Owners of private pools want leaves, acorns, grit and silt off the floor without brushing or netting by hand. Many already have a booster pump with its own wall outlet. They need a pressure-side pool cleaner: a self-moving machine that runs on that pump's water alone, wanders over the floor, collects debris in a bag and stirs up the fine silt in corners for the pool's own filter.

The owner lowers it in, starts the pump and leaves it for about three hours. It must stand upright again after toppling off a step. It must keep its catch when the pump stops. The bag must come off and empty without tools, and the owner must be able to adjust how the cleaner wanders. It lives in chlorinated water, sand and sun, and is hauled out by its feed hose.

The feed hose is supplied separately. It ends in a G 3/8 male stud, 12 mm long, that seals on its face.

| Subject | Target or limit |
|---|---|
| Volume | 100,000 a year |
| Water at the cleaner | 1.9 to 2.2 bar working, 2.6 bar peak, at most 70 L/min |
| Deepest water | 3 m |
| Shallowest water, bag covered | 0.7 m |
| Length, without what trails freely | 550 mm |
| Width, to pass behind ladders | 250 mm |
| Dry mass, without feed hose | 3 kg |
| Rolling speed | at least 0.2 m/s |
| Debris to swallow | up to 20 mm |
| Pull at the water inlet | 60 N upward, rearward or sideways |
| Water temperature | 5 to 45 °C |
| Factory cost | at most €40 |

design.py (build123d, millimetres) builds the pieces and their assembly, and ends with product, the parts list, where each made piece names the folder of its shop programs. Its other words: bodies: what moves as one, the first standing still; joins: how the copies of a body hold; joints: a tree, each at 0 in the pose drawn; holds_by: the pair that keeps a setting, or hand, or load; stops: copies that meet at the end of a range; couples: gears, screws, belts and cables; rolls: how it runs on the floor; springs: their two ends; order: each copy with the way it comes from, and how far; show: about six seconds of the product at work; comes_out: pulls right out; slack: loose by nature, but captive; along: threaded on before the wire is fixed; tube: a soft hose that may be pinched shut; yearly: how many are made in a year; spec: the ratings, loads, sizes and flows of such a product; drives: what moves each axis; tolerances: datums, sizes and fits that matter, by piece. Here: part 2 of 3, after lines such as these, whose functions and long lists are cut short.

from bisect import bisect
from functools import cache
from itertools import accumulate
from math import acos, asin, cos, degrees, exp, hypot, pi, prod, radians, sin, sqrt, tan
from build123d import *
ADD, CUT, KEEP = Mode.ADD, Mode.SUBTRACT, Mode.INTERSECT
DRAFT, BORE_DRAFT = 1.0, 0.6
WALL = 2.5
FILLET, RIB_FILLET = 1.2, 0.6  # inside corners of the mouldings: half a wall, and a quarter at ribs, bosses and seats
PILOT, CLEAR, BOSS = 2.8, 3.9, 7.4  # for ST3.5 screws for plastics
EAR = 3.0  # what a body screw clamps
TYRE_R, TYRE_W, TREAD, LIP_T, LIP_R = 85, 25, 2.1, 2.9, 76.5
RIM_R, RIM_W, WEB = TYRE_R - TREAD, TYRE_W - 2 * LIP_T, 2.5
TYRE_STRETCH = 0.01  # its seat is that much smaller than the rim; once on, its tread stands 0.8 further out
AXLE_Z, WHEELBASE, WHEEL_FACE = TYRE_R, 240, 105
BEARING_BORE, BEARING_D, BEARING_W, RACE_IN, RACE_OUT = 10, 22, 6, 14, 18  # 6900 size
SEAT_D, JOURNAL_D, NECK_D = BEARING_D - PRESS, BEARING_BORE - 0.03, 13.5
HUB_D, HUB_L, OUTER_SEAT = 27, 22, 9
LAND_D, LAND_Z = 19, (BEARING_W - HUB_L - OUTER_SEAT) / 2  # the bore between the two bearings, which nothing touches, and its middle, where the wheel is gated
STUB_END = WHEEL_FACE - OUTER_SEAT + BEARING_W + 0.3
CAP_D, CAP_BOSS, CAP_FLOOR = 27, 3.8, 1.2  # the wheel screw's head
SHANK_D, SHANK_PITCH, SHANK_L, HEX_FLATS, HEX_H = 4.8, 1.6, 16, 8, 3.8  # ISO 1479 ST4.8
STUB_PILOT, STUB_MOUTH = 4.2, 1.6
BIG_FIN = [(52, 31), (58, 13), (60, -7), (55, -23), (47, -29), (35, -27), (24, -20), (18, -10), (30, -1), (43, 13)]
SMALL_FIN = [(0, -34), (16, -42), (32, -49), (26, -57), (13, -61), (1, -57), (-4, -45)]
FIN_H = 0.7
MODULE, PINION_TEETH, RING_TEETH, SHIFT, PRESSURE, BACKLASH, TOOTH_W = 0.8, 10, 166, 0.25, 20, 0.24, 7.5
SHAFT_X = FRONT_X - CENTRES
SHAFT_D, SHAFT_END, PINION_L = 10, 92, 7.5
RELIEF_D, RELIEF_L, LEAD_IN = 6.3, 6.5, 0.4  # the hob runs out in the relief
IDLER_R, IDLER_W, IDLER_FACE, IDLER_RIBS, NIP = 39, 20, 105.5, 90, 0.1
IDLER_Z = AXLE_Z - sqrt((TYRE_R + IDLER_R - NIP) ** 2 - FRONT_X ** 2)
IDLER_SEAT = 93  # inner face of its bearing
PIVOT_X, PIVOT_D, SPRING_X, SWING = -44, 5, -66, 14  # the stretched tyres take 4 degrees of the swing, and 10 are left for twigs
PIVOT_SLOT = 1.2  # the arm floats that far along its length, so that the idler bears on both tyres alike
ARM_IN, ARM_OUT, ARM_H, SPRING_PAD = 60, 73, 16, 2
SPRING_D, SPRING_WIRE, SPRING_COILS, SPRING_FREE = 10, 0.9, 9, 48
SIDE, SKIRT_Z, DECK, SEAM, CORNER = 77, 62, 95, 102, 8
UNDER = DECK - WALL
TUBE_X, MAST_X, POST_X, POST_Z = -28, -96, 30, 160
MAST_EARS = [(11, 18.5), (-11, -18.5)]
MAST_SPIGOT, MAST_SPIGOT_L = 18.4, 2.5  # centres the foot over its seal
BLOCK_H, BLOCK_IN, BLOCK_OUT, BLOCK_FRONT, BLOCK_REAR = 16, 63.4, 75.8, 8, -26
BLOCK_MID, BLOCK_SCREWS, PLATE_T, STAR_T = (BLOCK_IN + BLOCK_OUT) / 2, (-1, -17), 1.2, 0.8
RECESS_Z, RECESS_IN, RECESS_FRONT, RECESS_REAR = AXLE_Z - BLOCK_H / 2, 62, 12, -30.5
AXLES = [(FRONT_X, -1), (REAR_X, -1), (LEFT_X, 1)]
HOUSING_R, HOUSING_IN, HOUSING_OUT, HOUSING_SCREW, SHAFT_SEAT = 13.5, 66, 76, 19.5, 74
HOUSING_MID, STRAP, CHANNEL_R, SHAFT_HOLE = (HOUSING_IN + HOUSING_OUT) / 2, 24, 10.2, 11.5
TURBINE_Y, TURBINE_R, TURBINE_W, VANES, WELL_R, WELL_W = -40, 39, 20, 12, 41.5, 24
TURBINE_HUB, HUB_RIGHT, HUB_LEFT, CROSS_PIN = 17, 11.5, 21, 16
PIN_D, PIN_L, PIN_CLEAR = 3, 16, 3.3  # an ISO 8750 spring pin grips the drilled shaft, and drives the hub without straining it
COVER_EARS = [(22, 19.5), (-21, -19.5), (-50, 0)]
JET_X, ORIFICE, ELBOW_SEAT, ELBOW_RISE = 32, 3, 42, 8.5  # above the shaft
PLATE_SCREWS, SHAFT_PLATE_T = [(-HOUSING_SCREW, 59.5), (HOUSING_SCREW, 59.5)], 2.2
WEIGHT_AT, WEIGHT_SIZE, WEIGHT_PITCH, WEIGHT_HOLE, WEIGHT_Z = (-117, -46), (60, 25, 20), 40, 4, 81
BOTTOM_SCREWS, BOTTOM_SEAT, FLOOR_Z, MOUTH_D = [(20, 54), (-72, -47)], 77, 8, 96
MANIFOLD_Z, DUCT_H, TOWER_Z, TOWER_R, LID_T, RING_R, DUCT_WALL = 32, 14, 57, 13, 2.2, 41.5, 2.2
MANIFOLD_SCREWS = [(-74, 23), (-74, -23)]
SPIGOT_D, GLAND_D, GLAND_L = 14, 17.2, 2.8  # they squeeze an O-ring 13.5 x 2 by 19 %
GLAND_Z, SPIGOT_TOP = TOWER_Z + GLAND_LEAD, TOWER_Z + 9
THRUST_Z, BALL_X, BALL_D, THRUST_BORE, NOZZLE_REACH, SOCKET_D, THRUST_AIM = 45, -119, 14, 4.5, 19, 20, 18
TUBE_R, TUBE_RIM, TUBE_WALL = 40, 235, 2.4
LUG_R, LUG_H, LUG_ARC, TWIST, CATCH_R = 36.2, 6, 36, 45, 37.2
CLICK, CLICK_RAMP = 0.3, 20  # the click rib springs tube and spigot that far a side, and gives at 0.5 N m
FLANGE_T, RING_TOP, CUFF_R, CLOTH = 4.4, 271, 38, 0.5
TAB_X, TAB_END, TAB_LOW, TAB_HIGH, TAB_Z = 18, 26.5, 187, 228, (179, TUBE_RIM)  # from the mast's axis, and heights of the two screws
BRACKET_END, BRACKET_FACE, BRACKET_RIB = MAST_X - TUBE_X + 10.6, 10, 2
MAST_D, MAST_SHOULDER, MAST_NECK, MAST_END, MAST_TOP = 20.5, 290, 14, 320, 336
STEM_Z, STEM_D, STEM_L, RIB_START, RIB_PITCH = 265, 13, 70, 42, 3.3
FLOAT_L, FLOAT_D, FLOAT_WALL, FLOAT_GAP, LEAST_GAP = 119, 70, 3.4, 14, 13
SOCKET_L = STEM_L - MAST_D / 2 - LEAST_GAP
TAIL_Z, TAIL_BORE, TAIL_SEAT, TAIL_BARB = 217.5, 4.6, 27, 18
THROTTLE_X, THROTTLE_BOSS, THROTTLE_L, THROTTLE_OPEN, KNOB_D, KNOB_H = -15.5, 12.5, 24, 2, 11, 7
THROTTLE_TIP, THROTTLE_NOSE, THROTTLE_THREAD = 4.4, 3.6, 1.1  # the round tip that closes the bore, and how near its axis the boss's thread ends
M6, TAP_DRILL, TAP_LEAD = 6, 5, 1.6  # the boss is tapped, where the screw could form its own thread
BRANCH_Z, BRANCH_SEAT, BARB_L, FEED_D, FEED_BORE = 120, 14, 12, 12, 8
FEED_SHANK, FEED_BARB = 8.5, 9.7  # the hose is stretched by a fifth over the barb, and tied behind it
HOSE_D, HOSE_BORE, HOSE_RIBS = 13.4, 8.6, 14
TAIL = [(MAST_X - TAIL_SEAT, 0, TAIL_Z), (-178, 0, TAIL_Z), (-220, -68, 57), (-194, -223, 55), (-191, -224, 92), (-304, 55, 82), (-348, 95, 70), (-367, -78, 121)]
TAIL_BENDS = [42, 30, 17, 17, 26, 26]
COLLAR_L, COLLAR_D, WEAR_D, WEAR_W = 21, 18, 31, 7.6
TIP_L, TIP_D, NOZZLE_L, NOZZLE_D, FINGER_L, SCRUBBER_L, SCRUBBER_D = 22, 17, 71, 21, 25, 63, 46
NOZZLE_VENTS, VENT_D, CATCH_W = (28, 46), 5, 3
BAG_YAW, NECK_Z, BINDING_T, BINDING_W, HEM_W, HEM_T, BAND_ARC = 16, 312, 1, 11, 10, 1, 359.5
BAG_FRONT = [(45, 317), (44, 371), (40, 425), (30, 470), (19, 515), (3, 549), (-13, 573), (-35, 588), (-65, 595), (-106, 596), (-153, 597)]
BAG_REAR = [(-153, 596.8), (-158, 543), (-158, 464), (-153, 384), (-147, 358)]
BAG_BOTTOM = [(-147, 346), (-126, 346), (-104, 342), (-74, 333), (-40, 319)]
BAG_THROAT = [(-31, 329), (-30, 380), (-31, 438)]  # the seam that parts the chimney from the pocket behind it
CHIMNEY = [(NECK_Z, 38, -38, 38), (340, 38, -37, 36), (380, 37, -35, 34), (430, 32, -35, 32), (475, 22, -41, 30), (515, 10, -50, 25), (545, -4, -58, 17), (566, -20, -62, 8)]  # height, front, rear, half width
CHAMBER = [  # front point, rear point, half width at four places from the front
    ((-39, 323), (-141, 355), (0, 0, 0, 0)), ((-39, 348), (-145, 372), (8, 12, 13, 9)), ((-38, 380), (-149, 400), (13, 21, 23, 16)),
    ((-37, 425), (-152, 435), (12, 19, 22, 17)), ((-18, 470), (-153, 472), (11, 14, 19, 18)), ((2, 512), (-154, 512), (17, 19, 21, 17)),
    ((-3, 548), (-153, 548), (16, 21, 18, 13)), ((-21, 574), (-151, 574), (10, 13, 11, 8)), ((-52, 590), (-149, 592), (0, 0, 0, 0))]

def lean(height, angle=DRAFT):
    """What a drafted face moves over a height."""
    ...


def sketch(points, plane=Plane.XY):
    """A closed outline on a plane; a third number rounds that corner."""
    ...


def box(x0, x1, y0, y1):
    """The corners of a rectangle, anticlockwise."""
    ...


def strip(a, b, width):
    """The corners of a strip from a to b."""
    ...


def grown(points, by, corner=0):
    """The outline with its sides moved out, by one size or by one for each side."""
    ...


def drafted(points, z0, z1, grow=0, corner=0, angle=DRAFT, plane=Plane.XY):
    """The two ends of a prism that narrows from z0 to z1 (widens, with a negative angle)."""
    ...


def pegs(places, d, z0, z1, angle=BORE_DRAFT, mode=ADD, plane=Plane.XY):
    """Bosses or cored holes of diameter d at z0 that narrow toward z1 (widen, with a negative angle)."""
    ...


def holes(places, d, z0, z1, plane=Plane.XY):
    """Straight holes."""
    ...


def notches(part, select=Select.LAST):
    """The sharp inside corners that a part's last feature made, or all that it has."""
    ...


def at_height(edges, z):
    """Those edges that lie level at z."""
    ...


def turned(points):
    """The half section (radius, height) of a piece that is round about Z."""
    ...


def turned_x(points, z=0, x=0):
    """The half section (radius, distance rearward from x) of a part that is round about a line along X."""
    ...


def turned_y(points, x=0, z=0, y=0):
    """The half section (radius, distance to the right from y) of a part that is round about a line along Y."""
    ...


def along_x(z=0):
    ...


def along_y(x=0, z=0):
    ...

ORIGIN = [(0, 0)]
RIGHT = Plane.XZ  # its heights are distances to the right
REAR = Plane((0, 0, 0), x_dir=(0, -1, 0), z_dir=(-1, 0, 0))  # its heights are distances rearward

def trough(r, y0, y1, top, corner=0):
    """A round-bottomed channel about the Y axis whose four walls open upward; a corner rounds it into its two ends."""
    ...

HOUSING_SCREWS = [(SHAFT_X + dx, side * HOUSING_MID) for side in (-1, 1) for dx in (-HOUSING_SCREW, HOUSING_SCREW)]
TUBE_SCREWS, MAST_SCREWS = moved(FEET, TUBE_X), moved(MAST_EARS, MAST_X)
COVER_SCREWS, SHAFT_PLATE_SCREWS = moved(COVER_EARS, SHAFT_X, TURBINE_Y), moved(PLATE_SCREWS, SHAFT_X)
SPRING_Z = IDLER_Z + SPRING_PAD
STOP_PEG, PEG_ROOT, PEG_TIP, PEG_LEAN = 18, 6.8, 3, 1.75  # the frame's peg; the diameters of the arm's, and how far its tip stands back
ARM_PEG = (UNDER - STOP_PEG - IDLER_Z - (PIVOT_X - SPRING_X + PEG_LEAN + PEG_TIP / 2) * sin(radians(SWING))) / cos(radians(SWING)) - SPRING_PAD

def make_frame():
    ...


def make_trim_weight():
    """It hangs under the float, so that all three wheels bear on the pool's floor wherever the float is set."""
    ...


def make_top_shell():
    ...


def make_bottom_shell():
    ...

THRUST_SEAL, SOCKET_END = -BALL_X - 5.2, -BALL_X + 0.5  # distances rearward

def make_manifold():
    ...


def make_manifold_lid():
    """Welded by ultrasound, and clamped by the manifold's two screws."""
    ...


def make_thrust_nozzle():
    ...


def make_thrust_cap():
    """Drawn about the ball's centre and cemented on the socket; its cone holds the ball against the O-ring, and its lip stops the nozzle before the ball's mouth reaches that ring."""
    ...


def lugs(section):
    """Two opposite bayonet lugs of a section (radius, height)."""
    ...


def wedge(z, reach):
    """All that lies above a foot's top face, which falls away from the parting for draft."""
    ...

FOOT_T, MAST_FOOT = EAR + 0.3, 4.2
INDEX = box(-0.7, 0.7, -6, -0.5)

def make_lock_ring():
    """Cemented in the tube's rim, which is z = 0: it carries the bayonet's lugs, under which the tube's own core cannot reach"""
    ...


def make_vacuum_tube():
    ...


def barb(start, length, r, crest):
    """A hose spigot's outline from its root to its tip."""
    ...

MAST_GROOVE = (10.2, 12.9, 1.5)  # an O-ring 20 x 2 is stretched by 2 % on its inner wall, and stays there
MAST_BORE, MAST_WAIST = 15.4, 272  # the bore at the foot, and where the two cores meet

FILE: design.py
@cache
def make_feed_mast():
    r, shoulder, end = MAST_D / 2, MAST_SHOULDER - DECK, MAST_END - DECK
    stem, tail, branch, waist = STEM_Z - DECK, TAIL_Z - DECK, BRANCH_Z - DECK, MAST_WAIST - DECK
    roots = lambda: [edge for edge in notches(part) if hypot((edge @ 0.5).X, (edge @ 0.5).Y) < r]  # where a branch meets the pipe
    with BuildPart() as part:
        # Foot
        with BuildSketch():
            Circle(16.8)
            for x, y in MAST_EARS:
                add(sketch([(x + 4.8, y + 5, 4.5), (x - 4.5, y + 5, 3), (-8, 9), (16.5, 0)] if x > 0 else [(x - 4.8, y - 5, 4.5), (x + 4.5, y - 5, 3), (8, -9), (-16.5, 0)]))
        extrude(amount=MAST_FOOT + 1)
        extrude(wedge(MAST_FOOT, 60), 60, both=True, mode=CUT)
        # Pipe and neck
        pipe = [(0, 0), (r + 4, 0), (r + 4, MAST_FOOT - 0.6), (r, MAST_FOOT + 0.8, 2 * FILLET), (r - 0.6, shoulder - 0.5, 0.6), (MAST_NECK / 2, shoulder, FILLET), (MAST_NECK / 2, end - 0.6), (MAST_NECK / 2 - 0.6, end), (0, end)]
        revolve(sketch(pipe, Plane.YZ), Axis.Z)
        revolve(turned([(0, 0), (0, -MAST_SPIGOT_L), (MAST_SPIGOT / 2 - 0.4, -MAST_SPIGOT_L), (MAST_SPIGOT / 2, 0.6 - MAST_SPIGOT_L), (MAST_SPIGOT / 2, 0)]), Axis.Z)
        # Tab, with the lower screw's boss and three gussets
        extrude(sketch([(5, TAB_Z[0] - DECK), (TAB_END, TAB_Z[0] - DECK, 2), (TAB_END, TAB_Z[1] - DECK, 2), (5, TAB_Z[1] - DECK)], RIGHT), EAR, dir=(0, 1, 0))
        fillet(notches(part).sort_by(SortBy.LENGTH)[-2:], FILLET)
        pegs([(TAB_X, TAB_LOW - DECK)], BOSS, 0, BRACKET_FACE - EAR, plane=RIGHT)
        fillet(notches(part), RIB_FILLET)
        for z in (TAB_LOW + 5, TAB_HIGH - 6, TAB_HIGH + 5.3):
            loft([sketch(box(2, x, z - DECK - t / 2, z - DECK + t / 2), RIGHT.offset(-y)) for y, x, t in ((EAR, TAB_END - 2, 2), (r - 1.2, 4, 1.6))], ruled=True)
        # Float stem with its grip ribs
        core, ribs = STEM_D / 2, []
        for k in range(8):
            at = RIB_START + RIB_PITCH * k
            ribs += [(core - 0.5, at), (core + 0.2, at + 0.8), (core + 0.2, at + 1.8), (core - 0.5, at + 2.6)]
        revolve(turned_x([(0, 0), (core - 0.2, 0), (core - 0.2, RIB_START - 1), *ribs, (core - 0.8, STEM_L), (0, STEM_L)], stem), along_x(stem))
        fillet(roots(), FILLET)
        # Tail outlet, throttle boss and turbine branch
        revolve(turned_x([(0, 0), (6.7, 0), (6.7, TAIL_SEAT - 0.4), *barb(TAIL_SEAT, TAIL_BARB, HOSE_BORE / 2 + 0.1, HOSE_BORE / 2 + 0.6), (0, TAIL_SEAT + TAIL_BARB)], tail), along_x(tail))
        fillet(roots(), FILLET)
        pegs([(THROTTLE_X, tail)], 11.4, 0, THROTTLE_BOSS, plane=RIGHT)
        fillet(notches(part), RIB_FILLET)
        spigot = barb(BRANCH_SEAT, BARB_L, FEED_SHANK / 2, FEED_BARB / 2)
        revolve(turned_y([(0, 0), (6.2, 0), (6, BRANCH_SEAT), *spigot, (0, BRANCH_SEAT + BARB_L)], 0, branch), along_y(0, branch))
        fillet(roots(), FILLET)
        # Bores
        pegs(ORIGIN, MAST_BORE, -MAST_SPIGOT_L, waist, 0.52, CUT)
        pegs(ORIGIN, 10.6, end, waist, 0.52, CUT)
        pegs([(0, tail)], TAIL_BORE + 0.5, TAIL_SEAT + TAIL_BARB, 2, 0.52, CUT, REAR)
        pegs([(0, stem)], 7.6, STEM_L, 11.5, 0.52, CUT, REAR)
        pegs([(0, branch)], 5.6, BRANCH_SEAT + BARB_L, 2, 0.52, CUT, RIGHT)
        holes([(THROTTLE_X, tail)], TAP_DRILL, THROTTLE_THREAD - TAP_LEAD, THROTTLE_BOSS, RIGHT)
        holes([(THROTTLE_X, tail)], M6, THROTTLE_THREAD, THROTTLE_BOSS, RIGHT)
        revolve(turned([(MAST_GROOVE[0], 0), (MAST_GROOVE[1], 0), (MAST_GROOVE[1], MAST_GROOVE[2]), (MAST_GROOVE[0], MAST_GROOVE[2])]), Axis.Z, mode=CUT)
        holes(MAST_EARS, CLEAR, 0, MAST_FOOT + 1)
        holes([(TAB_X, TAB_LOW - DECK)], PILOT, -EAR, BRACKET_FACE, RIGHT)
        holes([(TAB_X, TAB_HIGH - DECK)], CLEAR, -EAR, 0, RIGHT)
    return part.part


G38, G38_PITCH, G38_DEPTH = 16.662, 1.337, 13  # ISO 228 G 3/8, for a stud 12 long to ISO 1179
NUT_FLATS, NUT_D = 24, 25.4


@cache
def make_feed_connector():
    """Cemented on the mast's neck; the feed hose's swivel screws into its moulded G 3/8 mouth and seals on its face, while a spanner holds its flats."""
    top, root, neck = MAST_TOP - MAST_END, MAST_TOP - MAST_END - G38_DEPTH, MAST_NECK / 2 + 0.04
    with BuildPart() as part:
        revolve(turned([(neck + 0.1, -11), (8.6, -11), (9.3, -7), (9.5, 0), (NUT_D / 2 - 1, 0.6), (NUT_D / 2 - 0.2, 1.4), (NUT_D / 2, top), (G38 / 2 + lean(G38_DEPTH, 0.52), top), (G38 / 2, root), (5.3, root - 1), (5.3, 0), (neck, 0)]), Axis.Z)
        hexagon = [(NUT_FLATS / sqrt(3) * cos(k * pi / 3), NUT_FLATS / sqrt(3) * sin(k * pi / 3)) for k in range(6)]
        loft(drafted(hexagon, top, -11, angle=BORE_DRAFT), ruled=True, mode=KEEP)
    return part.part


FLOAT_MOUTH, FLOAT_NECK, SOCKET_FLANGE = 18, 24, 1.4  # the mouth is drilled to size


def egg(wall=0.0):
    """The float's side from its mouth to its tail, outside or with a wall inside; Z points rearward."""
    a, b = FLOAT_L / 2 - wall, FLOAT_D / 2 - wall
    centre = SOCKET_FLANGE + FLOAT_L / 2 * cos(asin(FLOAT_MOUTH / FLOAT_D))
    return Edge.make_ellipse(a, b, Plane((0, 0, centre), x_dir=(0, 0, -1), z_dir=(0, -1, 0)), degrees(asin(FLOAT_MOUTH / 2 / b)), 180)


@cache
def make_float():
    outside, inside = egg(), egg(FLOAT_WALL)
    with BuildPart() as part:
        revolve(Face(Wire([outside, Edge.make_line(outside @ 1, inside @ 1), inside, Edge.make_line(inside @ 0, outside @ 0)])), Axis.Z)
        revolve(ring(FLOAT_NECK, FLOAT_MOUTH, 2.5, SOCKET_FLANGE), Axis.Z)  # what is left of the neck
    return part.part


@cache
def make_float_socket():
    """Its flange is hot-plate welded on the float's neck, where the water presses it home; its bore grips the stem's ribs, and its bead rests between two of them."""
    bore, out, click = STEM_D / 2, FLOAT_MOUTH / 2 - 0.05, RIB_START + 2 * RIB_PITCH - 0.35 - MAST_D / 2 - FLOAT_GAP
    bead = [(bore + 0.21, click + 0.8), (bore + 0.08, click + 0.2), (bore + 0.08, click - 0.2), (bore + 0.22, click - 0.8)]
    with BuildPart() as part:
        revolve(turned([(bore + 1.9, 0), (FLOAT_NECK / 2, 0), (FLOAT_NECK / 2, SOCKET_FLANGE), (out, SOCKET_FLANGE), (out, SOCKET_FLANGE + 3), (out - 0.7, SOCKET_L + 1.5, 1.5), (0, SOCKET_L + 1.5), (0, SOCKET_L), (bore + 0.01, SOCKET_L), *bead, (bore + 0.42, 2.4)]), Axis.Z)
    return part.part


@cache
def make_tail_screw():
    """M6, with a knurled head and a cross recess; the origin lies under the head."""
    tip = THROTTLE_TIP / 2
    with BuildPart() as part:
        revolve(turned([(0, -THROTTLE_L), (tip, -THROTTLE_L, tip - 0.1), (tip, THROTTLE_NOSE - THROTTLE_L), (M6 / 2, THROTTLE_NOSE + 0.8 - THROTTLE_L), (M6 / 2, 0), (KNOB_D / 2, 0, 0.4), (KNOB_D / 2, KNOB_H, 0.6), (0, KNOB_H)]), Axis.Z)
        extrude(sketch(CROSS, Plane.XY.offset(KNOB_H)), 3, dir=(0, 0, -1), mode=CUT)
    return part.part


CROSS = [(x * cos(k * pi / 2) - y * sin(k * pi / 2), x * sin(k * pi / 2) + y * cos(k * pi / 2)) for k in range(4) for x, y in ((3.2, -0.6), (3.2, 0.6), (0.6, 0.6))]


# ---------------------------------------------------------------- turbine and shaft

def pinion_section():
    """The pinion's teeth, drawn on past the shaft's diameter."""
    pitch, tip, root = MODULE * PINION_TEETH / 2, SHAFT_D / 2 + 0.1, MODULE * (PINION_TEETH / 2 - 1.25 + SHIFT)
    base, inv = pitch * cos(radians(PRESSURE)), lambda a: tan(a) - a
    half = lambda r: (pi / 2 + 2 * SHIFT * tan(radians(PRESSURE))) / PINION_TEETH + inv(radians(PRESSURE)) - inv(acos(min(base / r, 1)))
    flank = [(root, half(base) + 0.03), (root + 0.25, half(base) - 0.01)] + [(r, half(r)) for r in (base, pitch, (pitch + tip) / 2, tip)]
    at = lambda r, a: Vector(r * cos(a), r * sin(a))
    edges, step = [], 2 * pi / PINION_TEETH
    for k in range(PINION_TEETH):
        up, down = [at(r, k * step - a) for r, a in flank], [at(r, k * step + a) for r, a in flank[::-1]]
        edges += [Edge.make_spline(up), Edge.make_three_point_arc(up[-1], at(tip, k * step), down[0]), Edge.make_spline(down), Edge.make_line(down[-1], at(root, (k + 1) * step - flank[0][1]))]
    return Face(Wire(edges))


PIN_Y = TURBINE_Y + CROSS_PIN


@cache
def make_drive_shaft():
    r, root, seat = SHAFT_D / 2, SHAFT_END - PINION_L, SHAFT_END - PINION_L - RELIEF_L
    with BuildPart() as part:
        revolve(turned([(0, 0), (r, 0), (r, seat - LEAD_IN), (r - LEAD_IN, seat), (RELIEF_D / 2, seat), (RELIEF_D / 2, root), (r, root), (r, SHAFT_END - LEAD_IN), (r - LEAD_IN, SHAFT_END), (0, SHAFT_END)]), Axis.Z)
        extrude(Pos(0, 0, root) * (Face(Wire.make_circle(r + 1)) - pinion_section()), PINION_L, dir=(0, 0, 1), mode=CUT)
        mirror(about=Plane.XY)
        holes([(0, PIN_Y)], PIN_D, -SHAFT_D, SHAFT_D, Plane.YZ)
    return part.part


@cache
def make_turbine_wheel():
    half, drum = TURBINE_W / 2, 27
    with BuildPart() as part:
        revolve(turned([(8, 0), (drum, 0), (drum - 0.15, half), (drum - 2, half), (drum - 2.15, 1.2, FILLET), (8, 1.2)]), Axis.Z)
        for k in range(VANES):
            ends = [(r * cos(2 * pi * k / VANES), r * sin(2 * pi * k / VANES)) for r in (drum - 1, TURBINE_R)]
            loft(drafted(strip(*ends, 2.2), 0, half, angle=BORE_DRAFT), ruled=True)
        fillet(notches(part, Select.ALL), FILLET)
        mirror(about=Plane.XY)
        for end in (HUB_LEFT, -HUB_RIGHT):
            pegs(ORIGIN, TURBINE_HUB, 0, end, DRAFT)
            fillet(notches(part), RIB_FILLET)
            pegs(ORIGIN, SHAFT_D + 0.06, 0, end, -0.52, CUT)
        holes([(0, CROSS_PIN)], PIN_CLEAR, -TURBINE_HUB, TURBINE_HUB, Plane.YZ)
    return part.part


SLEEVE_D, SLEEVE_WALL = 13, 1.4
SLEEVE_END = SHAFT_SEAT - BEARING_W - 0.3
LONG_SLEEVE, SHORT_SLEEVE = SLEEVE_END - TURBINE_Y - HUB_LEFT - 0.1, SLEEVE_END + TURBINE_Y - HUB_RIGHT - 0.1


def ring(outer, bore, height, z=0.0):
    """The section of a plain ring."""
    return turned(box(bore / 2, outer / 2, z, z + height))


@cache
def make_long_sleeve():
    with BuildPart() as part:
        revolve(ring(SLEEVE_D, SLEEVE_D - 2 * SLEEVE_WALL, LONG_SLEEVE), Axis.Z)
    return part.part


@cache
def make_short_sleeve():
    with BuildPart() as part:
        revolve(ring(SLEEVE_D, SLEEVE_D - 2 * SLEEVE_WALL, SHORT_SLEEVE), Axis.Z)
    return part.part


@cache
def make_bearing_housing():
    """Round below and flat outside (-Y), with a strap that lies on the deck."""
    half, deck = (HOUSING_OUT - HOUSING_IN) / 2, DECK - AXLE_Z
    with BuildPart() as part:
        add(trough(HOUSING_R, -half, half, deck))
        loft(drafted(box(-STRAP, STRAP, -half, half), deck, deck + FOOT_T, corner=2), ruled=True)
        holes(ORIGIN, SEAT_D, -half, SHAFT_SEAT - HOUSING_MID, RIGHT)
        holes(ORIGIN, RACE_OUT - 0.5, -half, SHAFT_SEAT - HOUSING_MID + 0.4, RIGHT)  # clear of the inner ring
        holes(ORIGIN, SHAFT_HOLE, -half, half, RIGHT)
        for side in (-1, 1):
            loft(drafted(box(side * 7.8, side * 11.6, 2.2 - half, half - 2.2), deck + FOOT_T, deck - 0.6, corner=1), ruled=True, mode=CUT)
        holes([(-HOUSING_SCREW, 0), (HOUSING_SCREW, 0)], CLEAR, deck, deck + FOOT_T)
    return part.part


def hood(wall=0.0):
    """The turbine cover as a solid, or with a wall the room under it; drawn about the shaft."""
    r, deck, shelf = WELL_R + WALL - wall, DECK - AXLE_Z, ELBOW_SEAT - 6 - wall
    with BuildPart() as part:
        with BuildSketch(RIGHT):
            Circle(r)
            add(sketch([(0, deck), (r + 0.3, deck), (r - 0.2, shelf, FILLET + WALL + 0.3 - wall), (0, shelf)]))
        extrude(amount=WELL_W, both=True)
        fillet(notches(part).sort_by(Axis.Z)[-1], 4 + wall)
        loft(drafted(box(-2 * r, 2 * r, -WELL_W / 2, WELL_W / 2), deck, 2 * r, WALL - wall - 0.2), ruled=True, mode=KEEP)
        cheeks = part.faces().sort_by(Axis.Y)
        fillet([edge for cheek in (cheeks[0], cheeks[-1]) for edge in cheek.edges() if edge not in at_height(cheek.edges(), deck)], FILLET + WALL - 0.2 - wall)
    return part.part


@cache
def make_turbine_cover():
    deck = DECK - AXLE_Z
    with BuildPart() as part:
        add(hood())
        with BuildSketch(Plane.XY.offset(deck)):
            for x, y in COVER_EARS:
                with Locations((x, y)), Locations((5, 0) if y == 0 else (0, -5 * y / abs(y))):
                    SlotCenterToCenter(10, 10, rotation=90 * bool(y))
        extrude(amount=EAR)
        fillet(notches(part), FILLET)
        pegs([(JET_X, 0)], 13.4, ELBOW_SEAT - 8, ELBOW_SEAT, DRAFT)
        fillet(notches(part), FILLET)
        add(hood(WALL - 0.2), mode=CUT)
        # Nozzle
        revolve(turned([(JET_X, 28), (JET_X + 3.2, 28), (JET_X + 6.6, ELBOW_SEAT - 7.5), (JET_X, ELBOW_SEAT - 7.5)]), Axis((JET_X, 0, 0), (0, 0, 1)))
        fillet(notches(part), FILLET)
        revolve(turned([(JET_X, 28), (JET_X + ORIFICE / 2, 28), (JET_X + ORIFICE / 2, 30), (JET_X + 3, ELBOW_SEAT - 7), (JET_X + 4.52, ELBOW_SEAT - 7), (JET_X + 4.6, ELBOW_SEAT), (JET_X, ELBOW_SEAT)]), Axis((JET_X, 0, 0), (0, 0, 1)), mode=CUT)
        holes(COVER_EARS, CLEAR, deck, deck + EAR)
    return part.part


ELBOW_ARM = 8


@cache
def make_turbine_elbow():
    """Drawn about its corner: one leg goes down into the cover, the other rearward into the hose."""
    with BuildPart() as part:
        revolve(turned([(0, -ELBOW_RISE - 6.5), (4.48, -ELBOW_RISE - 6.5), (4.48, -ELBOW_RISE), (6.2, -ELBOW_RISE), (6.2, 6, 5), (0, 6.2)]), Axis.Z)
        revolve(turned_x([(0, 0), (5.8, 0), (5.8, ELBOW_ARM), *barb(ELBOW_ARM, BARB_L, FEED_SHANK / 2, FEED_BARB / 2), (0, ELBOW_ARM + BARB_L)]), Axis.X)
        pegs(ORIGIN, 6, -ELBOW_RISE - 6.5, 3, mode=CUT)
        pegs(ORIGIN, 5.4, ELBOW_ARM + BARB_L, 0, mode=CUT, plane=REAR)
    return part.part


@cache
def make_shaft_plate():
    start, head, end = TURBINE_Y + WELL_W / 2 + WALL + 0.5, PLATE_SCREWS[0][1] - 6, HOUSING_IN - 0.6
    with BuildPart() as part:
        extrude(sketch([(12.5, start), (12.5, head, 1.5), (25, head, 2), (25, end, 2), (-25, end, 2), (-25, head, 2), (-12.5, head, 1.5), (-12.5, start)]), SHAFT_PLATE_T, dir=(0, 0, 1))
        holes(PLATE_SCREWS, CLEAR, 0, SHAFT_PLATE_T)
    return part.part


# ---------------------------------------------------------------- axles and wheels

def stub(root, shield, shoulder, end, x=0, corner=0):
    """Half section of a stub axle with its sand shield; widths from the middle plane. A corner blends its neck into the arm and the shield."""
    neck, journal = NECK_D / 2, JOURNAL_D / 2
    foot = [(neck + corner, root), (neck + corner, root + 0.7), (neck, root + 1.3, corner)] if corner else [(neck, root)]
    return turned_y([(0, root), *foot, (neck, shield, corner), (HUB_D / 2, shield + 0.6), (HUB_D / 2, shield + 1.8), (neck, shield + 2.4, corner), (neck, shoulder), (journal, shoulder), (journal, end - 0.5), (journal - 0.5, end), (0, end)], x, y=SIDE)


def stub_core(root, end, x=0):
    """The pilot hole in which the wheel screw forms its thread."""
    r = STUB_PILOT / 2
    return turned_y([(0, root), (r - lean(end - STUB_MOUTH - root, 0.52), root), (r, end - STUB_MOUTH), (SHANK_D / 2 + 0.05, end - STUB_MOUTH + 0.3), (SHANK_D / 2 + 0.1, end), (0, end)], x, y=SIDE)


@cache
def make_axle_block():
    """Drawn for the right side, about the axle in the frame's side; turned over, it serves on the left."""
    plan = box(BLOCK_REAR, BLOCK_FRONT, SIDE - BLOCK_OUT, SIDE - BLOCK_IN)
    with BuildPart() as part:
        loft(drafted(plan, 0, BLOCK_H / 2, corner=1.5), ruled=True)
        for x in BLOCK_SCREWS:
            loft(drafted(box(x - 5.7, x + 5.7, SIDE - BLOCK_MID - 2.2, SIDE - BLOCK_MID + 2.2), 0, BLOCK_H / 2, corner=2, angle=-DRAFT), ruled=True, mode=CUT)
        mirror(about=Plane.XY)
        revolve(stub(BLOCK_OUT - 1, SIDE + 3, WHEEL_FACE - HUB_L - 0.15, STUB_END), Axis.Y)
        revolve(stub_core(BLOCK_OUT - 1.5, STUB_END), Axis.Y, mode=CUT)
    return part.part


PLATE_X, PLATE_W, PLATE_HOLE = (BLOCK_REAR - 3, BLOCK_FRONT), 12, 4.5


@cache
def make_axle_plate():
    with BuildPart() as part:
        extrude(sketch(grown(box(*PLATE_X, -PLATE_W / 2, PLATE_W / 2), 0, 1.5)), PLATE_T, dir=(0, 0, 1))
        holes([(x, 0) for x in BLOCK_SCREWS], PLATE_HOLE, 0, PLATE_T)
    return part.part


GUARD_AT, GUARD_T = SIDE + 0.4, 1.8


@cache
def make_sand_guard():
    """Closes the side of a recess: its notch clips round the axle and its L lies behind the block."""
    notch, jaw = NECK_D / 2 + 0.1, NECK_D / 2 - 0.6
    with BuildPart() as part:
        with BuildSketch():
            add(sketch(grown(box(RECESS_REAR - 5, RECESS_FRONT + 3, -14, 14), 0, 3)))
            Circle(notch, mode=CUT)
            add(sketch([(0, -jaw), (5, -jaw), (20, -notch - 1), (20, notch + 1), (5, jaw), (0, jaw)]), mode=CUT)
        extrude(amount=GUARD_T)
        loft(drafted(box(BLOCK_REAR - 2.9, BLOCK_REAR - 0.6, 0.15 - BLOCK_H / 2, BLOCK_H / 2 - 0.15), 0, -8.5, angle=BORE_DRAFT), ruled=True)
    return part.part


IDLER_STUB = IDLER_SEAT + BEARING_W + 0.3


@cache
def make_swing_axle():
    """Drawn about its pivot in the frame's side: the idler's stub ahead, the spring's seat behind."""
    y0, y1, tail = SIDE - ARM_OUT, SIDE - ARM_IN, SPRING_X - PIVOT_X
    mid = (y0 + y1) / 2
    with BuildPart() as part:
        # An open box girder
        loft(drafted(box(0, ARM_H / 2 + 1.5 - PIVOT_X, y0, y1), 0, ARM_H / 2, corner=1.5), ruled=True)
        for x0, x1 in ((2.5, 24), (26.5, 6 - PIVOT_X)):
            loft(drafted(box(x0, x1, y0 + 3, y1 - 3), 1.3, ARM_H / 2, corner=1.5, angle=-DRAFT), ruled=True, mode=CUT)
            fillet(notches(part), FILLET)
        loft(drafted(box(tail - 6.5, 0, y0, y1), 0, SPRING_PAD, corner=1.5), ruled=True)
        mirror(about=Plane.XY)
        # Two ribs under the spring's seat
        loft([sketch(box(x, 0, y0 + less, y1 - less), Plane.XY.offset(z)) for z, x, less in ((-1, tail - 4, 0.1), (-6.2, -8, 0.3))], ruled=True)
        extrude(sketch([(y0 + 1.8, -ARM_H / 2), (y1 - 1.8, -ARM_H / 2), (y1 - 2.1, -SPRING_PAD, FILLET), (y0 + 2.1, -SPRING_PAD, FILLET)], Plane.YZ), -tail + 4, dir=(-1, 0, 0), mode=CUT)
        revolve(turned_y([(0, -y1), (6, -y1), (6.4, 0.3 - y1), (6.4, -y0 - 0.3), (6, -y0), (0, -y0)]), Axis.Y)
        revolve(stub(ARM_OUT - 1, IDLER_SEAT - 5.2, IDLER_SEAT - 0.15, IDLER_STUB, -PIVOT_X, FILLET), along_y(-PIVOT_X))  # its shield keeps the idler on the bearing
        revolve(stub_core(ARM_OUT - 0.5, IDLER_STUB, -PIVOT_X), along_y(-PIVOT_X), mode=CUT)
        # The cored peg leans back, so that it meets the frame's peg in line at full swing, and the spring's coils pass both
        disc = lambda d, back, z: Face(Wire.make_circle(d / 2, Plane((tail - back, mid, z))))
        loft([disc(PEG_ROOT, 0, SPRING_PAD), disc(PEG_TIP, PEG_LEAN, SPRING_PAD + ARM_PEG)], ruled=True)
        fillet(notches(part), 0.5)  # inside the spring's coils
        loft([disc(3.2, 0, -SPRING_PAD), disc(1.6, 0.65, SPRING_PAD + ARM_PEG / 2)], ruled=True, mode=CUT)
        with BuildSketch(RIGHT.offset(-y1)):
            SlotCenterToCenter(PIVOT_SLOT, PIVOT_D + 0.25)
        extrude(amount=y1 - y0, mode=CUT)
    return part.part


SPRING_L = UNDER - SPRING_Z


@cache
def make_idler_spring():
    with BuildPart() as part:
        revolve(ring(SPRING_D, SPRING_D - 2 * SPRING_WIRE, SPRING_L), Axis.Z)
    return part.part


def fins(size, z):
    """Three large and three small fins, as they stand on a wheel's face."""
    faces = []
    for points, tips in ((BIG_FIN, (0, 7)), (SMALL_FIN, (0, 2))):
        p = [Vector(x * size, y * size, z) for x, y in points]
        fin = Face(Wire([Edge.make_spline(p[:tips[1] + 1]), Edge.make_spline([*p[tips[1]:], p[0]])]))
        faces += [fin.rotate(Axis.Z, turn) for turn in (0, 120, 240)]
    return faces


RING_PITCH = MODULE * RING_TEETH / 2
RING_TIP, RING_ROOT = RING_PITCH - 0.45, RING_PITCH + MODULE * (1.5 + SHIFT)  # 0.4 over the pinion's tips, for sand


def ring_gaps():
    """The room inside the ring gear's teeth."""
    half = lambda r: (MODULE * (pi / 4 + SHIFT * tan(radians(PRESSURE))) + BACKLASH / 2 - (r - RING_PITCH) * tan(radians(PRESSURE))) / RING_PITCH
    corners = [(RING_TIP, -1), (RING_ROOT, -1), (RING_ROOT, 1), (RING_TIP, 1)]
    turns = [(r, 2 * pi * k / RING_TEETH + way * half(r)) for k in range(RING_TEETH) for r, way in corners]
    return Face(Wire.make_polygon([(r * cos(a), r * sin(a), -RIM_W) for r, a in turns]), [Wire.make_circle(RING_TIP - 1, Plane.XY.offset(-RIM_W))])


@cache
def make_wheel():
    """Its outer face is z = 0."""
    hub, seat, land, gear = HUB_D / 2, SEAT_D / 2, LAND_D / 2, RING_TIP + 3.4
    inner_seat, half = BEARING_W - HUB_L, RIM_W / 2
    with BuildPart() as part:
        revolve(turned([
            (seat + 0.4, 0), (RIM_R - 0.1, 0), (RIM_R, -half), (RIM_R - 0.1, -RIM_W), (RIM_R - 2.2, -RIM_W), (RIM_R - 2.5, -WEB, FILLET),  # face and rim
            (gear + 0.2, -WEB, FILLET), (gear, -RIM_W), (RING_TIP, -RIM_W), (RING_TIP, TOOTH_W - RIM_W), (RING_TIP - 0.3, -WEB, RIB_FILLET),  # ring gear
            (hub + 0.2, -WEB, FILLET), (hub, -HUB_L), (seat + 0.4, -HUB_L), (seat, 0.4 - HUB_L), (seat, inner_seat), (land + 0.1, inner_seat),  # hub
            (land, LAND_Z), (land + 0.1, -OUTER_SEAT), (seat, -OUTER_SEAT), (seat, BEARING_W - OUTER_SEAT)]), Axis.Z)
        for k in range(12):
            ray = lambda r: (r * cos(k * pi / 6), r * sin(k * pi / 6))
            loft([sketch(strip(ray(hub - 1), ray(r), t), Plane.XY.offset(z)) for z, r, t in ((1 - WEB, 52, 1.7), (4 - HUB_L, hub + 3, 1.2))], ruled=True)
        revolve(turned([(55, 1 - WEB), (56.8, 1 - WEB), (56.6, -WEB - 3), (55.2, -WEB - 3)]), Axis.Z)  # stiffening ring
        fillet(notches(part), RIB_FILLET)
        extrude(fins(1, 0), FIN_H, dir=(0, 0, 1))
        extrude(ring_gaps(), TOOTH_W, dir=(0, 0, 1), mode=CUT)
    return part.part


@cache
def make_tyre():
    """A channel that wraps the wheel's rim; z = 0 is the wheel's face."""
    seat = RIM_R * (1 - TYRE_STRETCH)
    with BuildPart() as part:
        revolve(turned([(LIP_R, 0), (LIP_R + 0.2, LIP_T, 0.8), (TYRE_R, LIP_T, 2.6), (TYRE_R, -RIM_W - LIP_T, 2.6), (LIP_R + 0.2, -RIM_W - LIP_T, 0.8), (LIP_R, -RIM_W), (seat, -RIM_W), (seat, 0)]), Axis.Z)
    return part.part


@cache
def make_idler():
    """Its outer face is z = 0."""
    seat, land, well, root = SEAT_D / 2, RACE_OUT / 2 + 0.3, CAP_D / 2 + 0.6, IDLER_R - 0.6
    floor, back = IDLER_SEAT - IDLER_FACE, IDLER_SEAT - IDLER_FACE - 2.2
    with BuildPart() as part:
        revolve(turned([
            (well + 0.1, 0), (root, 0, 0.6), (root - 0.2, -IDLER_W), (root - 2.3, -IDLER_W), (root - 2.6, -WEB, FILLET), (well + 2.4, -WEB, FILLET), (well + 2.3, -5.4, FILLET), (seat + 2.6, -5.4, FILLET),
            (seat + 2.5, back), (land, back), (land, floor), (seat, floor), (seat, floor + BEARING_W), (seat + 0.4, -3.6), (well, -3.6, FILLET)]), Axis.Z)
        # Ribs that grip the tyres
        corners = [(root - 0.3, -0.42), (IDLER_R, -0.16), (IDLER_R, 0.16), (root - 0.3, 0.42)]
        turns = [(r, 2 * pi * (k + part_of) / IDLER_RIBS) for k in range(IDLER_RIBS) for r, part_of in corners]
        ends = [Face(Wire.make_polygon([((r - less) * cos(a), (r - less) * sin(a), z) for r, a in turns]), [Wire.make_circle(root - 1.5, Plane.XY.offset(z))]) for z, less in ((-1, 0), (-IDLER_W, 0.25))]
        loft(ends, ruled=True)
        extrude(fins(0.56, 0), FIN_H - 0.2, dir=(0, 0, 1))
        pegs(ORIGIN, 2 * well + 0.2, 0, 1, 0, CUT)
    return part.part


@cache
def make_wheel_screw():
    with BuildPart() as part:
        with BuildSketch(Plane.XZ):
            with BuildLine():
                Polyline((0, -CAP_BOSS), (RACE_IN / 2 - 0.3, -CAP_BOSS), (RACE_IN / 2 - 0.2, 0), (CAP_D / 2, 0), (CAP_D / 2 - 0.1, 1.2), (CAP_D / 2 - 0.8, 1.9), (10.4, 1.9))
                TangentArc((0, 4.2), (10.4, 1.9), tangent=(1, 0))
                Line((0, 4.2), (0, -CAP_BOSS))
            make_face()
        revolve(axis=Axis.Z)
        loft(drafted(box(-7, 7, -0.7, 0.7), 2.2, 5, angle=-3), ruled=True, mode=CUT)
        add(SHANK_AT * make_screw_shank(), mode=CUT)
    return part.part


SHANK_AT = Pos(0, 0, CAP_FLOOR - CAP_BOSS)

# ---------------------------------------------------------------- bag

@cache
def make_bag_connector():
    """Its spigot twists under the lock ring's lugs; z = 0 is the tube's rim."""
    spigot, sleeve, top = LUG_R - 0.2, CUFF_R - CLOTH + 0.03, RING_TOP - TUBE_RIM - 2
    with BuildPart() as part:
        revolve(turned([(spigot - 2, -16), (spigot - 0.6, -16), (spigot, -14), (spigot, -0.1), (TUBE_R, 0.45), (TUBE_R, FLANGE_T - 1.4), (TUBE_R - 0.8, FLANGE_T - 0.6), (sleeve, FLANGE_T - 0.4), (sleeve, top - 1), (sleeve - 0.6, top), (sleeve - 2, top), (spigot - 2.2, 0)]), Axis.Z)
        for z in (top - 19, top - 8):  # barbs that bite the cuff against the ring
            revolve(turned([(sleeve - 0.5, z), (sleeve + 0.2, z), (sleeve + 0.2, z + 0.5), (sleeve - 0.5, z + 5)]), Axis.Z)
        add(lugs([(spigot - 1, -13), (spigot, -13), (CATCH_R, -12), (CATCH_R, -LUG_H - 0.2), (spigot - 1, -LUG_H - 0.2)]))
        # The lock ring's lug clicks over a low rib with gentle flanks, and comes to rest against a steep one
        for side, height, flank in ((1, LUG_R + CLICK - spigot, CLICK_RAMP), (-1, CATCH_R - spigot, 70)):
            half = 0.4 + height / tan(radians(flank))
            with PolarLocations(spigot, 2, 90 + side * (LUG_ARC / 2 + degrees((half - 0.1) / spigot))):
                add(extrude(sketch([(-1, -half), (-0.03, -half), (height, -0.4), (height, 0.4), (-0.03, half), (-1, half)], Plane.XY.offset(-LUG_H)), LUG_H - 0.5, dir=(0, 0, 1), mode=Mode.PRIVATE))
        extrude(sketch(box(INDEX[0][0], INDEX[1][0], 0.6, FLANGE_T - 1.4), RIGHT.offset(TUBE_R - 1)), 1.4, dir=(0, -1, 0))  # meets the tube's index when the bag is locked
    return part.part


@cache
def make_bag_ring():
    """Pressed over the bag's cuff; z = 0 is the tube's rim."""
    top = RING_TOP - TUBE_RIM
    with BuildPart() as part:
        revolve(turned([(CUFF_R + 0.2, FLANGE_T), (TUBE_R + 0.4, FLANGE_T), (TUBE_R + 0.05, top, 0.6), (CUFF_R - 0.15, top)]), Axis.Z)
    return part.part


CUFF_Z = TUBE_RIM + FLANGE_T + 2


def rolled_band(r, thickness, height):
    """A strip of cloth rolled round the Z axis, with its seam at the rear."""
    with BuildPart() as part:
        revolve(sketch(box(r, r + thickness, 0, height), Plane.XZ.rotated((0, 0, 360 - BAND_ARC / 2))), Axis.Z, BAND_ARC)
    return part.part


@cache
def make_bag_cuff():
    with BuildPart() as part:
        add(rolled_band(CUFF_R - CLOTH, CLOTH, NECK_Z - CUFF_Z))
    return part.part


@cache
def make_bag_hem():
    with BuildPart() as part:
        add(rolled_band(CUFF_R, HEM_T, HEM_W))
    return part.part


@cache
def bag_body(wall=0.0):
    """The right half of the filled bag as a solid, or with a wall the room in it. The bag's plane is XY and its side is +Z."""
    with BuildPart() as part:
        sections = []
        for z, front, rear, half in CHIMNEY:
            at = Plane(((front + rear) / 2, z - (wall if z == CHIMNEY[-1][0] else 0), 0), x_dir=(1, 0, 0), z_dir=(0, 1, 0))
            turns = [k * pi / 8 for k in range(16)]
            points = [at.from_local_coords((((front - rear) / 2 - wall) * cos(t), (half - wall) * sin(t))) for t in [t + pi / 2 for t in turns]]
            sections.append(Face(Wire([Edge.make_spline(points, periodic=True)])))
        loft(sections)
        sections = []
        for front, rear, halves in CHAMBER:
            a, b, sink = Vector(*front), Vector(*rear), Vector(0, 0, 1.05 * wall)
            side = [a - sink, *(a + (b - a) * t + Vector(0, 0, h) - sink for t, h in zip((0.16, 0.42, 0.66, 0.86), halves)), b - sink]
            keel = [side[-1], b - Vector(0, 0, 9), a - Vector(0, 0, 9), side[0]]
            sections.append(Face(Wire([Edge.make_spline(side, parameters=[0, 0.16, 0.42, 0.66, 0.86, 1]), *(Edge.make_line(p, q) for p, q in zip(keel, keel[1:]))])))
        loft(sections)
    return part.part


def bag_pad():
    """The pad that a panel is stretched over: it runs on past the neck, and stands on a plate."""
    with BuildPart() as part:
        add(bag_body(CLOTH))
        extrude(part.faces().sort_by(Axis.Y)[0], 12, dir=(0, -1, 0))
        split(bisect_by=Plane.XY.offset(-2))
        extrude(sketch(box(-185, 65, NECK_Z - 30, 620), Plane.XY.offset(-2)), 10, dir=(0, 0, -1))
    return part.part


@cache
def make_right_bag_panel():
    with BuildPart() as part:
        add(bag_body())
        add(bag_body(CLOTH), mode=CUT)
        split(bisect_by=Plane.XY.offset(BINDING_T / 2))
        split(bisect_by=Plane((0, NECK_Z, 0), z_dir=(0, 1, 0)))
    return part.part


@cache
def make_left_bag_panel():
    with BuildPart() as part:
        add(mirror(make_right_bag_panel(), Plane.XY, mode=Mode.PRIVATE))
    return part.part


def tape(points, width, z=-BINDING_T / 2):
    """A tape whose outer edge runs through the points, with the bag on its left."""
    edge = Edge.make_spline([Vector(x, y, z) for x, y in points])
    inner = Edge.make_spline([edge @ (k / 24) + (edge % (k / 24)).rotate(Axis.Z, 90) * width for k in range(25)])
    return Face(Wire([edge, Edge.make_line(edge @ 1, inner @ 1), inner, Edge.make_line(inner @ 0, edge @ 0)]))


@cache
def make_top_binding():
    with BuildPart() as part:
        extrude(tape(BAG_FRONT, BINDING_W), BINDING_T, dir=(0, 0, 1))
    return part.part


@cache
def make_bottom_binding():
    with BuildPart() as part:
        extrude(tape(BAG_BOTTOM, BINDING_W), BINDING_T, dir=(0, 0, 1))
    return part.part


@cache
def make_throat_tape():
    """Both panels are stitched to it: dirt goes up the chimney and over its end, and cannot fall back when the pump stops."""
    with BuildPart() as part:
        extrude(tape(BAG_THROAT, BINDING_W), BINDING_T, dir=(0, 0, 1))
        add(make_bottom_binding(), mode=CUT)
    return part.part


@cache
def make_zipper():
    x, z = BAG_REAR[-1]
    with BuildPart() as part:
        extrude(tape(BAG_REAR, BINDING_W), BINDING_T, dir=(0, 0, 1))
        extrude(tape(BAG_REAR, 2.5, -1.4), 2.8, dir=(0, 0, 1))
        extrude(tape(BAG_FRONT, BINDING_W + 0.1, -2), 4, dir=(0, 0, 1), mode=CUT)
        # Slider and pull
        extrude(sketch(grown(box(x - 3.5, x + 2, z + 0.5, z + 10), 0, 1.5), Plane.XY.offset(-2.6)), 5.2, dir=(0, 0, 1))
        extrude(sketch(grown(box(x - 3, x + 2, z - 20, z + 5), 0, 2), Plane.XY.offset(2.4)), 1.2, dir=(0, 0, 1))
    return part.part


# ---------------------------------------------------------------- hoses and tail

def hose_path(corners, radii):
    """Straight runs between corners, and a bend at each corner."""
    corners = [Vector(c) for c in corners]
    at, edges = corners[0], []
    for a, b, c, r in zip(corners, corners[1:], corners[2:], radii):
        into, out = (b - a).normalized(), (c - b).normalized()
        back = r * tan(radians(into.get_angle(out)) / 2)
        edges += [Edge.make_line(at, b - into * back), Edge.make_tangent_arc(b - into * back, into, b + out * back)]
        at = b + out * back
    return Wire([*edges, Edge.make_line(at, corners[-1])])


def on_tail(leg, distance):
    """A place on the sweep hose, with Z pointing down the flow."""
    a, b = Vector(TAIL[leg]), Vector(TAIL[leg + 1])
    return Plane(a + (b - a).normalized() * distance, z_dir=b - a).location


LAST_LEG = (Vector(TAIL[-1]) - Vector(TAIL[-2])).length
TAIL_END = on_tail(len(TAIL) - 2, LAST_LEG)


@cache
def make_sweep_hose():
    turns = [(HOSE_D / 2 - 0.2 * (k % 2), k * pi / HOSE_RIBS) for k in range(2 * HOSE_RIBS)]
    ribs = Edge.make_spline([Vector(TAIL[0]) + Vector(0, r * cos(a), r * sin(a)) for r, a in turns], periodic=True)
    with BuildPart() as part:
        sweep(Face(Wire([ribs]), [Wire.make_circle(HOSE_BORE / 2, Plane(TAIL[0], z_dir=(-1, 0, 0)))]), hose_path(TAIL, TAIL_BENDS))
    return part.part


ELBOW_AT = (SHAFT_X + JET_X, TURBINE_Y, AXLE_Z + ELBOW_SEAT + ELBOW_RISE)
FEED = [(MAST_X, -BRANCH_SEAT, BRANCH_Z), (MAST_X, -54, BRANCH_Z), (8, -54, BRANCH_Z + 4), (SHAFT_X - 16, *ELBOW_AT[1:]), (ELBOW_AT[0] - ELBOW_ARM, *ELBOW_AT[1:])]


@cache
def make_turbine_hose():
    with BuildPart() as part:
        with BuildSketch(Plane(FEED[0], z_dir=(0, -1, 0))):
            Circle(FEED_D / 2)
            Circle(FEED_BORE / 2, mode=CUT)
        sweep(path=hose_path(FEED, [21, 40, 40]))
    return part.part


@cache
def make_hose_collar():
    """Its square end, +Z, faces the wear ring."""
    half, r, bore = COLLAR_L / 2, COLLAR_D / 2, HOSE_D / 2 - 0.4
    with BuildPart() as part:
        revolve(turned([(bore, 0), (bore + 0.15, -half), (r - 1.3, -half), (r - 0.06, 6 - half, 12), (r, 0), (r - 0.15, half, 0.6), (bore + 0.15, half)]), Axis.Z)
    return part.part


@cache
def make_wear_ring():
    half, r, bore = WEAR_W / 2, WEAR_D / 2, HOSE_D / 2 + 0.4
    with BuildPart() as part:
        revolve(turned([(bore, 0), (bore + 0.1, -half, 0.5), (r - 0.1, -half, 3.4), (r, 0), (r - 0.1, half, 3.4), (bore + 0.1, half, 0.5)]), Axis.Z)
    return part.part


CATCH_WINDOW = box(-CATCH_W / 2 - 0.3, CATCH_W / 2 + 0.3, 2.7 - TIP_L, 6.5 - TIP_L)


@cache
def make_tail_jet():
    """Caps the hose, whose end is z = 0."""
    r, bore, mouth = TIP_D / 2, HOSE_D / 2 - 0.35, 3 - TIP_L
    with BuildPart() as part:
        bead = [(bore, 0), (bore + 0.1, -10), (bore - 0.01, -11.5), (bore + 0.14, -13)]
        revolve(turned([(bore + 0.2, mouth + 0.6), (bore + 0.7, mouth), (r + 0.1, mouth), (r - 0.15, 3, 1), (2.5, 3), (2.5, 1.5), (4, 0), *bead]), Axis.Z)
        for side in (-1, 1):  # the nozzle's catches
            extrude(sketch([(side * y, mouth + z) for y, z in ((r - 0.5, 0), (r + 0.8, 0), (r + 0.8, 0.6), (r - 0.5, 4))], Plane.YZ), CATCH_W / 2, both=True)
    return part.part


@cache
def make_tail_nozzle():
    """The anti-spray nozzle: four fingers hold the jet, two of them by a window, and vents let its spray out under the scrubber."""
    r, grip = NOZZLE_D / 2, TIP_D / 2 - 0.05
    with BuildPart() as part:
        revolve(turned([(grip + 0.27, 3 - FINGER_L), (r - 0.25, 3 - FINGER_L), (r, -2), (r - 0.8, NOZZLE_L - 3, 1.2), (5.5, NOZZLE_L - 3), (5.5, NOZZLE_L - 5), (grip - 1.25, NOZZLE_L - 5), (grip - 0.55, 3), (grip, 3)]), Axis.Z)
        holes([(0, z) for z in NOZZLE_VENTS], VENT_D, -r - 1, r + 1, RIGHT)
        extrude(sketch(CATCH_WINDOW, RIGHT), r + 1, both=True, mode=CUT)
        for turn in (45, 135):
            extrude(sketch([(-3.4, -FINGER_L), (3.4, -FINGER_L), (2.4, -2, 2), (-2.4, -2, 2)], Plane.XZ.rotated((0, 0, turn))), r + 1, both=True, mode=CUT)
    return part.part


@cache
def make_scrubber():
    with BuildPart() as part:
        revolve(turned([(NOZZLE_D / 2 - 1.5, 0), (SCRUBBER_D / 2 - 1, 0, 4), (SCRUBBER_D / 2, SCRUBBER_L, 4), (NOZZLE_D / 2 - 2.4, SCRUBBER_L)]), Axis.Z)
    return part.part


# ---------------------------------------------------------------- bought parts

@cache
def make_tapping_screw(length):
    with BuildPart() as part:
        revolve(turned([(0, -length), (0.35, -length), (1.75, 2.8 - length), (1.75, 0), (3.3, 0), (3.3, 1.6), (2.3, 2.6), (0, 2.9)]), Axis.Z)
        extrude(sketch([(0.6 * x, 0.6 * y) for x, y in CROSS], Plane.XY.offset(3)), 1.6, dir=(0, 0, -1), mode=CUT)
    return part.part


@cache
def make_screw_shank():
    """A hexagon-head tapping screw; the thread that it forms in the stub grips it, and keeps it from backing out."""
    r = SHANK_D / 2
    with BuildPart() as part:
        with BuildSketch():
            RegularPolygon(HEX_FLATS / 2, 6, major_radius=False)
        extrude(amount=HEX_H)
        revolve(turned([(0, -SHANK_L), (r - 0.7, -SHANK_L), (r, SHANK_PITCH - SHANK_L), (r, 0), (0, 0)]), Axis.Z)
    return part.part


@cache
def make_axle_screw():
    with BuildPart() as part:
        revolve(turned([(0, -25), (1.55, -25), (2, -24.5), (2, 0), (4, 0), (4, 1.4), (2.5, 2.8), (0, 3.1)]), Axis.Z)
        extrude(sketch([(0.7 * x, 0.7 * y) for x, y in CROSS], Plane.XY.offset(3.2)), 1.8, dir=(0, 0, -1), mode=CUT)
    return part.part


@cache
def make_star_washer():
    with BuildPart() as part:
        extrude(sketch([(r * cos((k + at) * pi / 5), r * sin((k + at) * pi / 5)) for k in range(10) for r, at in ((3.2, 0), (4, 0.1), (4, 0.6), (3.2, 0.7))]), STAR_T, dir=(0, 0, 1))
        holes(ORIGIN, 4.3, 0, STAR_T)
    return part.part


@cache
def make_ring(outer, bore, height, z=0.0):
    """Inserts and the rings of bearings."""
    with BuildPart() as part:
        revolve(ring(outer, bore, height, z), Axis.Z)
    return part.part


@cache
def make_o_ring(bore, cord):
    with BuildPart() as part:
        Torus((bore + cord) / 2, cord / 2)
    return part.part


@cache
def make_spring_pin():
    r = PIN_D / 2
    with BuildPart() as part:
        revolve(turned([(r - 0.6, 0), (r - 0.2, 0), (r, 0.8), (r, PIN_L - 0.8), (r - 0.2, PIN_L), (r - 0.6, PIN_L)]), Axis.Z)
    return part.part


PIVOT_L, PIVOT_GRIP, GROOVE_D, CLIP_T = 24, 21, 4, 0.7  # for an E-clip DIN 6799 size 4


@cache
def make_clevis_pin():
    r, groove = PIVOT_D / 2, box(GROOVE_D / 2, PIVOT_D, -PIVOT_GRIP - CLIP_T - 0.05, -PIVOT_GRIP)
    with BuildPart() as part:
        revolve(turned([(0, -PIVOT_L), (r - 0.5, -PIVOT_L), (r, 0.5 - PIVOT_L), (r, 0), (4, 0), (4, 1.5, 0.5), (0, 1.5)]), Axis.Z)
        revolve(turned(groove), Axis.Z, mode=CUT)
    return part.part


@cache
def make_e_clip():
    """Its mouth is toward +Y."""
    with BuildPart() as part:
        revolve(ring(9, GROOVE_D, CLIP_T), Axis.Z)
        extrude(sketch([(-1.67, 0), (1.67, 0), (1.67, 2), (3, 5), (-3, 5), (-1.67, 2)]), CLIP_T, dir=(0, 0, 1), mode=CUT)
    return part.part


@cache
def make_cable_tie():
    with BuildPart() as part:
        revolve(ring(FEED_D + 2, FEED_D - 0.6, 3.6, -1.8), Axis.Z)
        extrude(sketch(box(FEED_D / 2 + 0.3, FEED_D / 2 + 4.5, -2.5, 2.5)), 2.4, both=True)
    return part.part


@cache
def make_hose_clamp():
    """A snap-grip clamp, with its jaws toward +X."""
    r = HOSE_D / 2
    with BuildPart() as part:
        revolve(ring(HOSE_D + 4, HOSE_D - 0.3, 6.4, -3.2), Axis.Z)
        extrude(sketch([(r + 0.5, -5), (r + 3, -8.5, 1), (r + 9, -7, 1), (r + 9, 7, 1), (r + 3, 8.5, 1), (r + 0.5, 5)]), 3.2, both=True)
        extrude(sketch([(r + 4, -5), (r + 5, -5), (r + 5, 9), (r + 4, 9)]), 3.2, both=True, mode=CUT)
    return part.part


# ---------------------------------------------------------------- assembly

def outward(x, side, width, z=AXLE_Z):
    """A place on an axle, with Z pointing out of the body."""
    return Location((x, side * width, z), (-90 * side, 0, 0))


def upright(places, z, down=False):
    return [Location((x, y, z), (180 * down, 0, 0)) for x, y in places]


def rearward(x, z):
    return Location((x, 0, z), (0, -90, 0))


HUB_BEARINGS = [outward(x, side, width) for x, side in AXLES for width in (WHEEL_FACE - HUB_L, WHEEL_FACE - OUTER_SEAT)]
BEARINGS = [*HUB_BEARINGS, outward(0, -1, IDLER_SEAT, IDLER_Z), *(outward(SHAFT_X, side, SHAFT_SEAT - BEARING_W) for side in (-1, 1))]
STUB_ENDS = [*(outward(x, side, STUB_END) for x, side in AXLES), outward(0, -1, IDLER_STUB, IDLER_Z)]
WHEEL_SCREWS = [place * Pos(0, 0, CAP_BOSS) * Rot(0, 0, turn) for place, turn in zip(STUB_ENDS, (20, 65, 0, 60))]
foot_seat = lambda foot, y: DECK + foot - lean(abs(y) - 2, BORE_DRAFT)
BODY_SCREWS = {
    "tube": [Location((x, y, foot_seat(FOOT_T, max(abs(y), 2)))) for x, y in TUBE_SCREWS],
    "mast": [Location((x, y, foot_seat(MAST_FOOT, y))) for x, y in MAST_SCREWS],
    "bracket": [outward(MAST_X + TAB_X, -1, BRACKET_FACE, TAB_LOW)],
    "tab": [outward(MAST_X + TAB_X, 1, EAR, TAB_HIGH)],
    "manifold": upright(MANIFOLD_SCREWS, MANIFOLD_Z - LID_T, True),
    "bearings": upright(HOUSING_SCREWS, DECK + FOOT_T),
    "cover": upright(COVER_SCREWS, DECK + EAR),
    "plate": upright(SHAFT_PLATE_SCREWS, DECK + SHAFT_PLATE_T),
    "bottom": upright(BOTTOM_SCREWS, BOTTOM_SEAT - EAR, True),
    "top": upright([(POST_X, 0)], POST_Z + EAR),
}
BLOCK_TOP = AXLE_Z + BLOCK_H / 2
FLOAT_X = MAST_X - MAST_D / 2 - FLOAT_GAP
THROTTLE_HEAD = THROTTLE_L - TAIL_BORE / 2 + THROTTLE_OPEN
NOZZLE_TURN = 65
BAG_AXIS = Location((TUBE_X, 0, 0), (0, 0, BAG_YAW))
BAG = BAG_AXIS * Rot(90, 0, 0)

if __name__ == "__main__":
    assembly = Compound(children=[
        Location() * make_frame(),  # Frame-1
        Location() * make_top_shell(),  # Top shell-1
        Location() * make_bottom_shell(),  # Bottom shell-1
        Location((*WEIGHT_AT, WEIGHT_Z)) * make_trim_weight(),  # Trim weight-1
        Location((TUBE_X, 0, DECK)) * make_vacuum_tube(),  # Vacuum tube-1
        Location((TUBE_X, 0, TUBE_RIM)) * make_lock_ring(),  # Lock ring-1
        Location((MAST_X, 0, DECK)) * make_feed_mast(),  # Feed mast-1
        Location((MAST_X, 0, MAST_END)) * make_feed_connector(),  # Feed connector-1
        Location((MAST_X, 0, DECK + MAST_GROOVE[2] / 2)) * make_o_ring(20, 2),  # Mast O-ring-1
        Location() * make_manifold(),  # Manifold-1
        Location() * make_manifold_lid(),  # Manifold lid-1
        Location((MAST_X, 0, GLAND_Z + GLAND_L / 2)) * make_o_ring(13.5, 2),  # Manifold O-ring-1
        rearward(-THRUST_SEAL - 0.82, THRUST_Z) * make_o_ring(11, 2),  # Thrust O-ring-1
        rearward(BALL_X, THRUST_Z) * make_thrust_nozzle(),  # Thrust nozzle-1
        rearward(BALL_X, THRUST_Z) * make_thrust_cap(),  # Thrust cap-1
        outward(SHAFT_X, 1, 0) * make_drive_shaft(),  # Drive shaft-1
        outward(SHAFT_X, 1, TURBINE_Y) * make_turbine_wheel(),  # Turbine wheel-1
        Location((SHAFT_X - PIN_L / 2, PIN_Y, AXLE_Z), (0, 90, 0)) * make_spring_pin(),  # Turbine pin-1
        outward(SHAFT_X, 1, SLEEVE_END - LONG_SLEEVE) * make_long_sleeve(),  # Long sleeve-1
        outward(SHAFT_X, -1, SLEEVE_END - SHORT_SLEEVE) * make_short_sleeve(),  # Short sleeve-1
        *[Location((SHAFT_X, side * HOUSING_MID, AXLE_Z), (0, 0, 90 + 90 * side)) * make_bearing_housing() for side in (-1, 1)],  # Bearing housing
        Location((SHAFT_X, TURBINE_Y, AXLE_Z)) * make_turbine_cover(),  # Turbine cover-1
        Location(ELBOW_AT) * make_turbine_elbow(),  # Turbine elbow-1
        Location() * make_turbine_hose(),  # Turbine hose-1
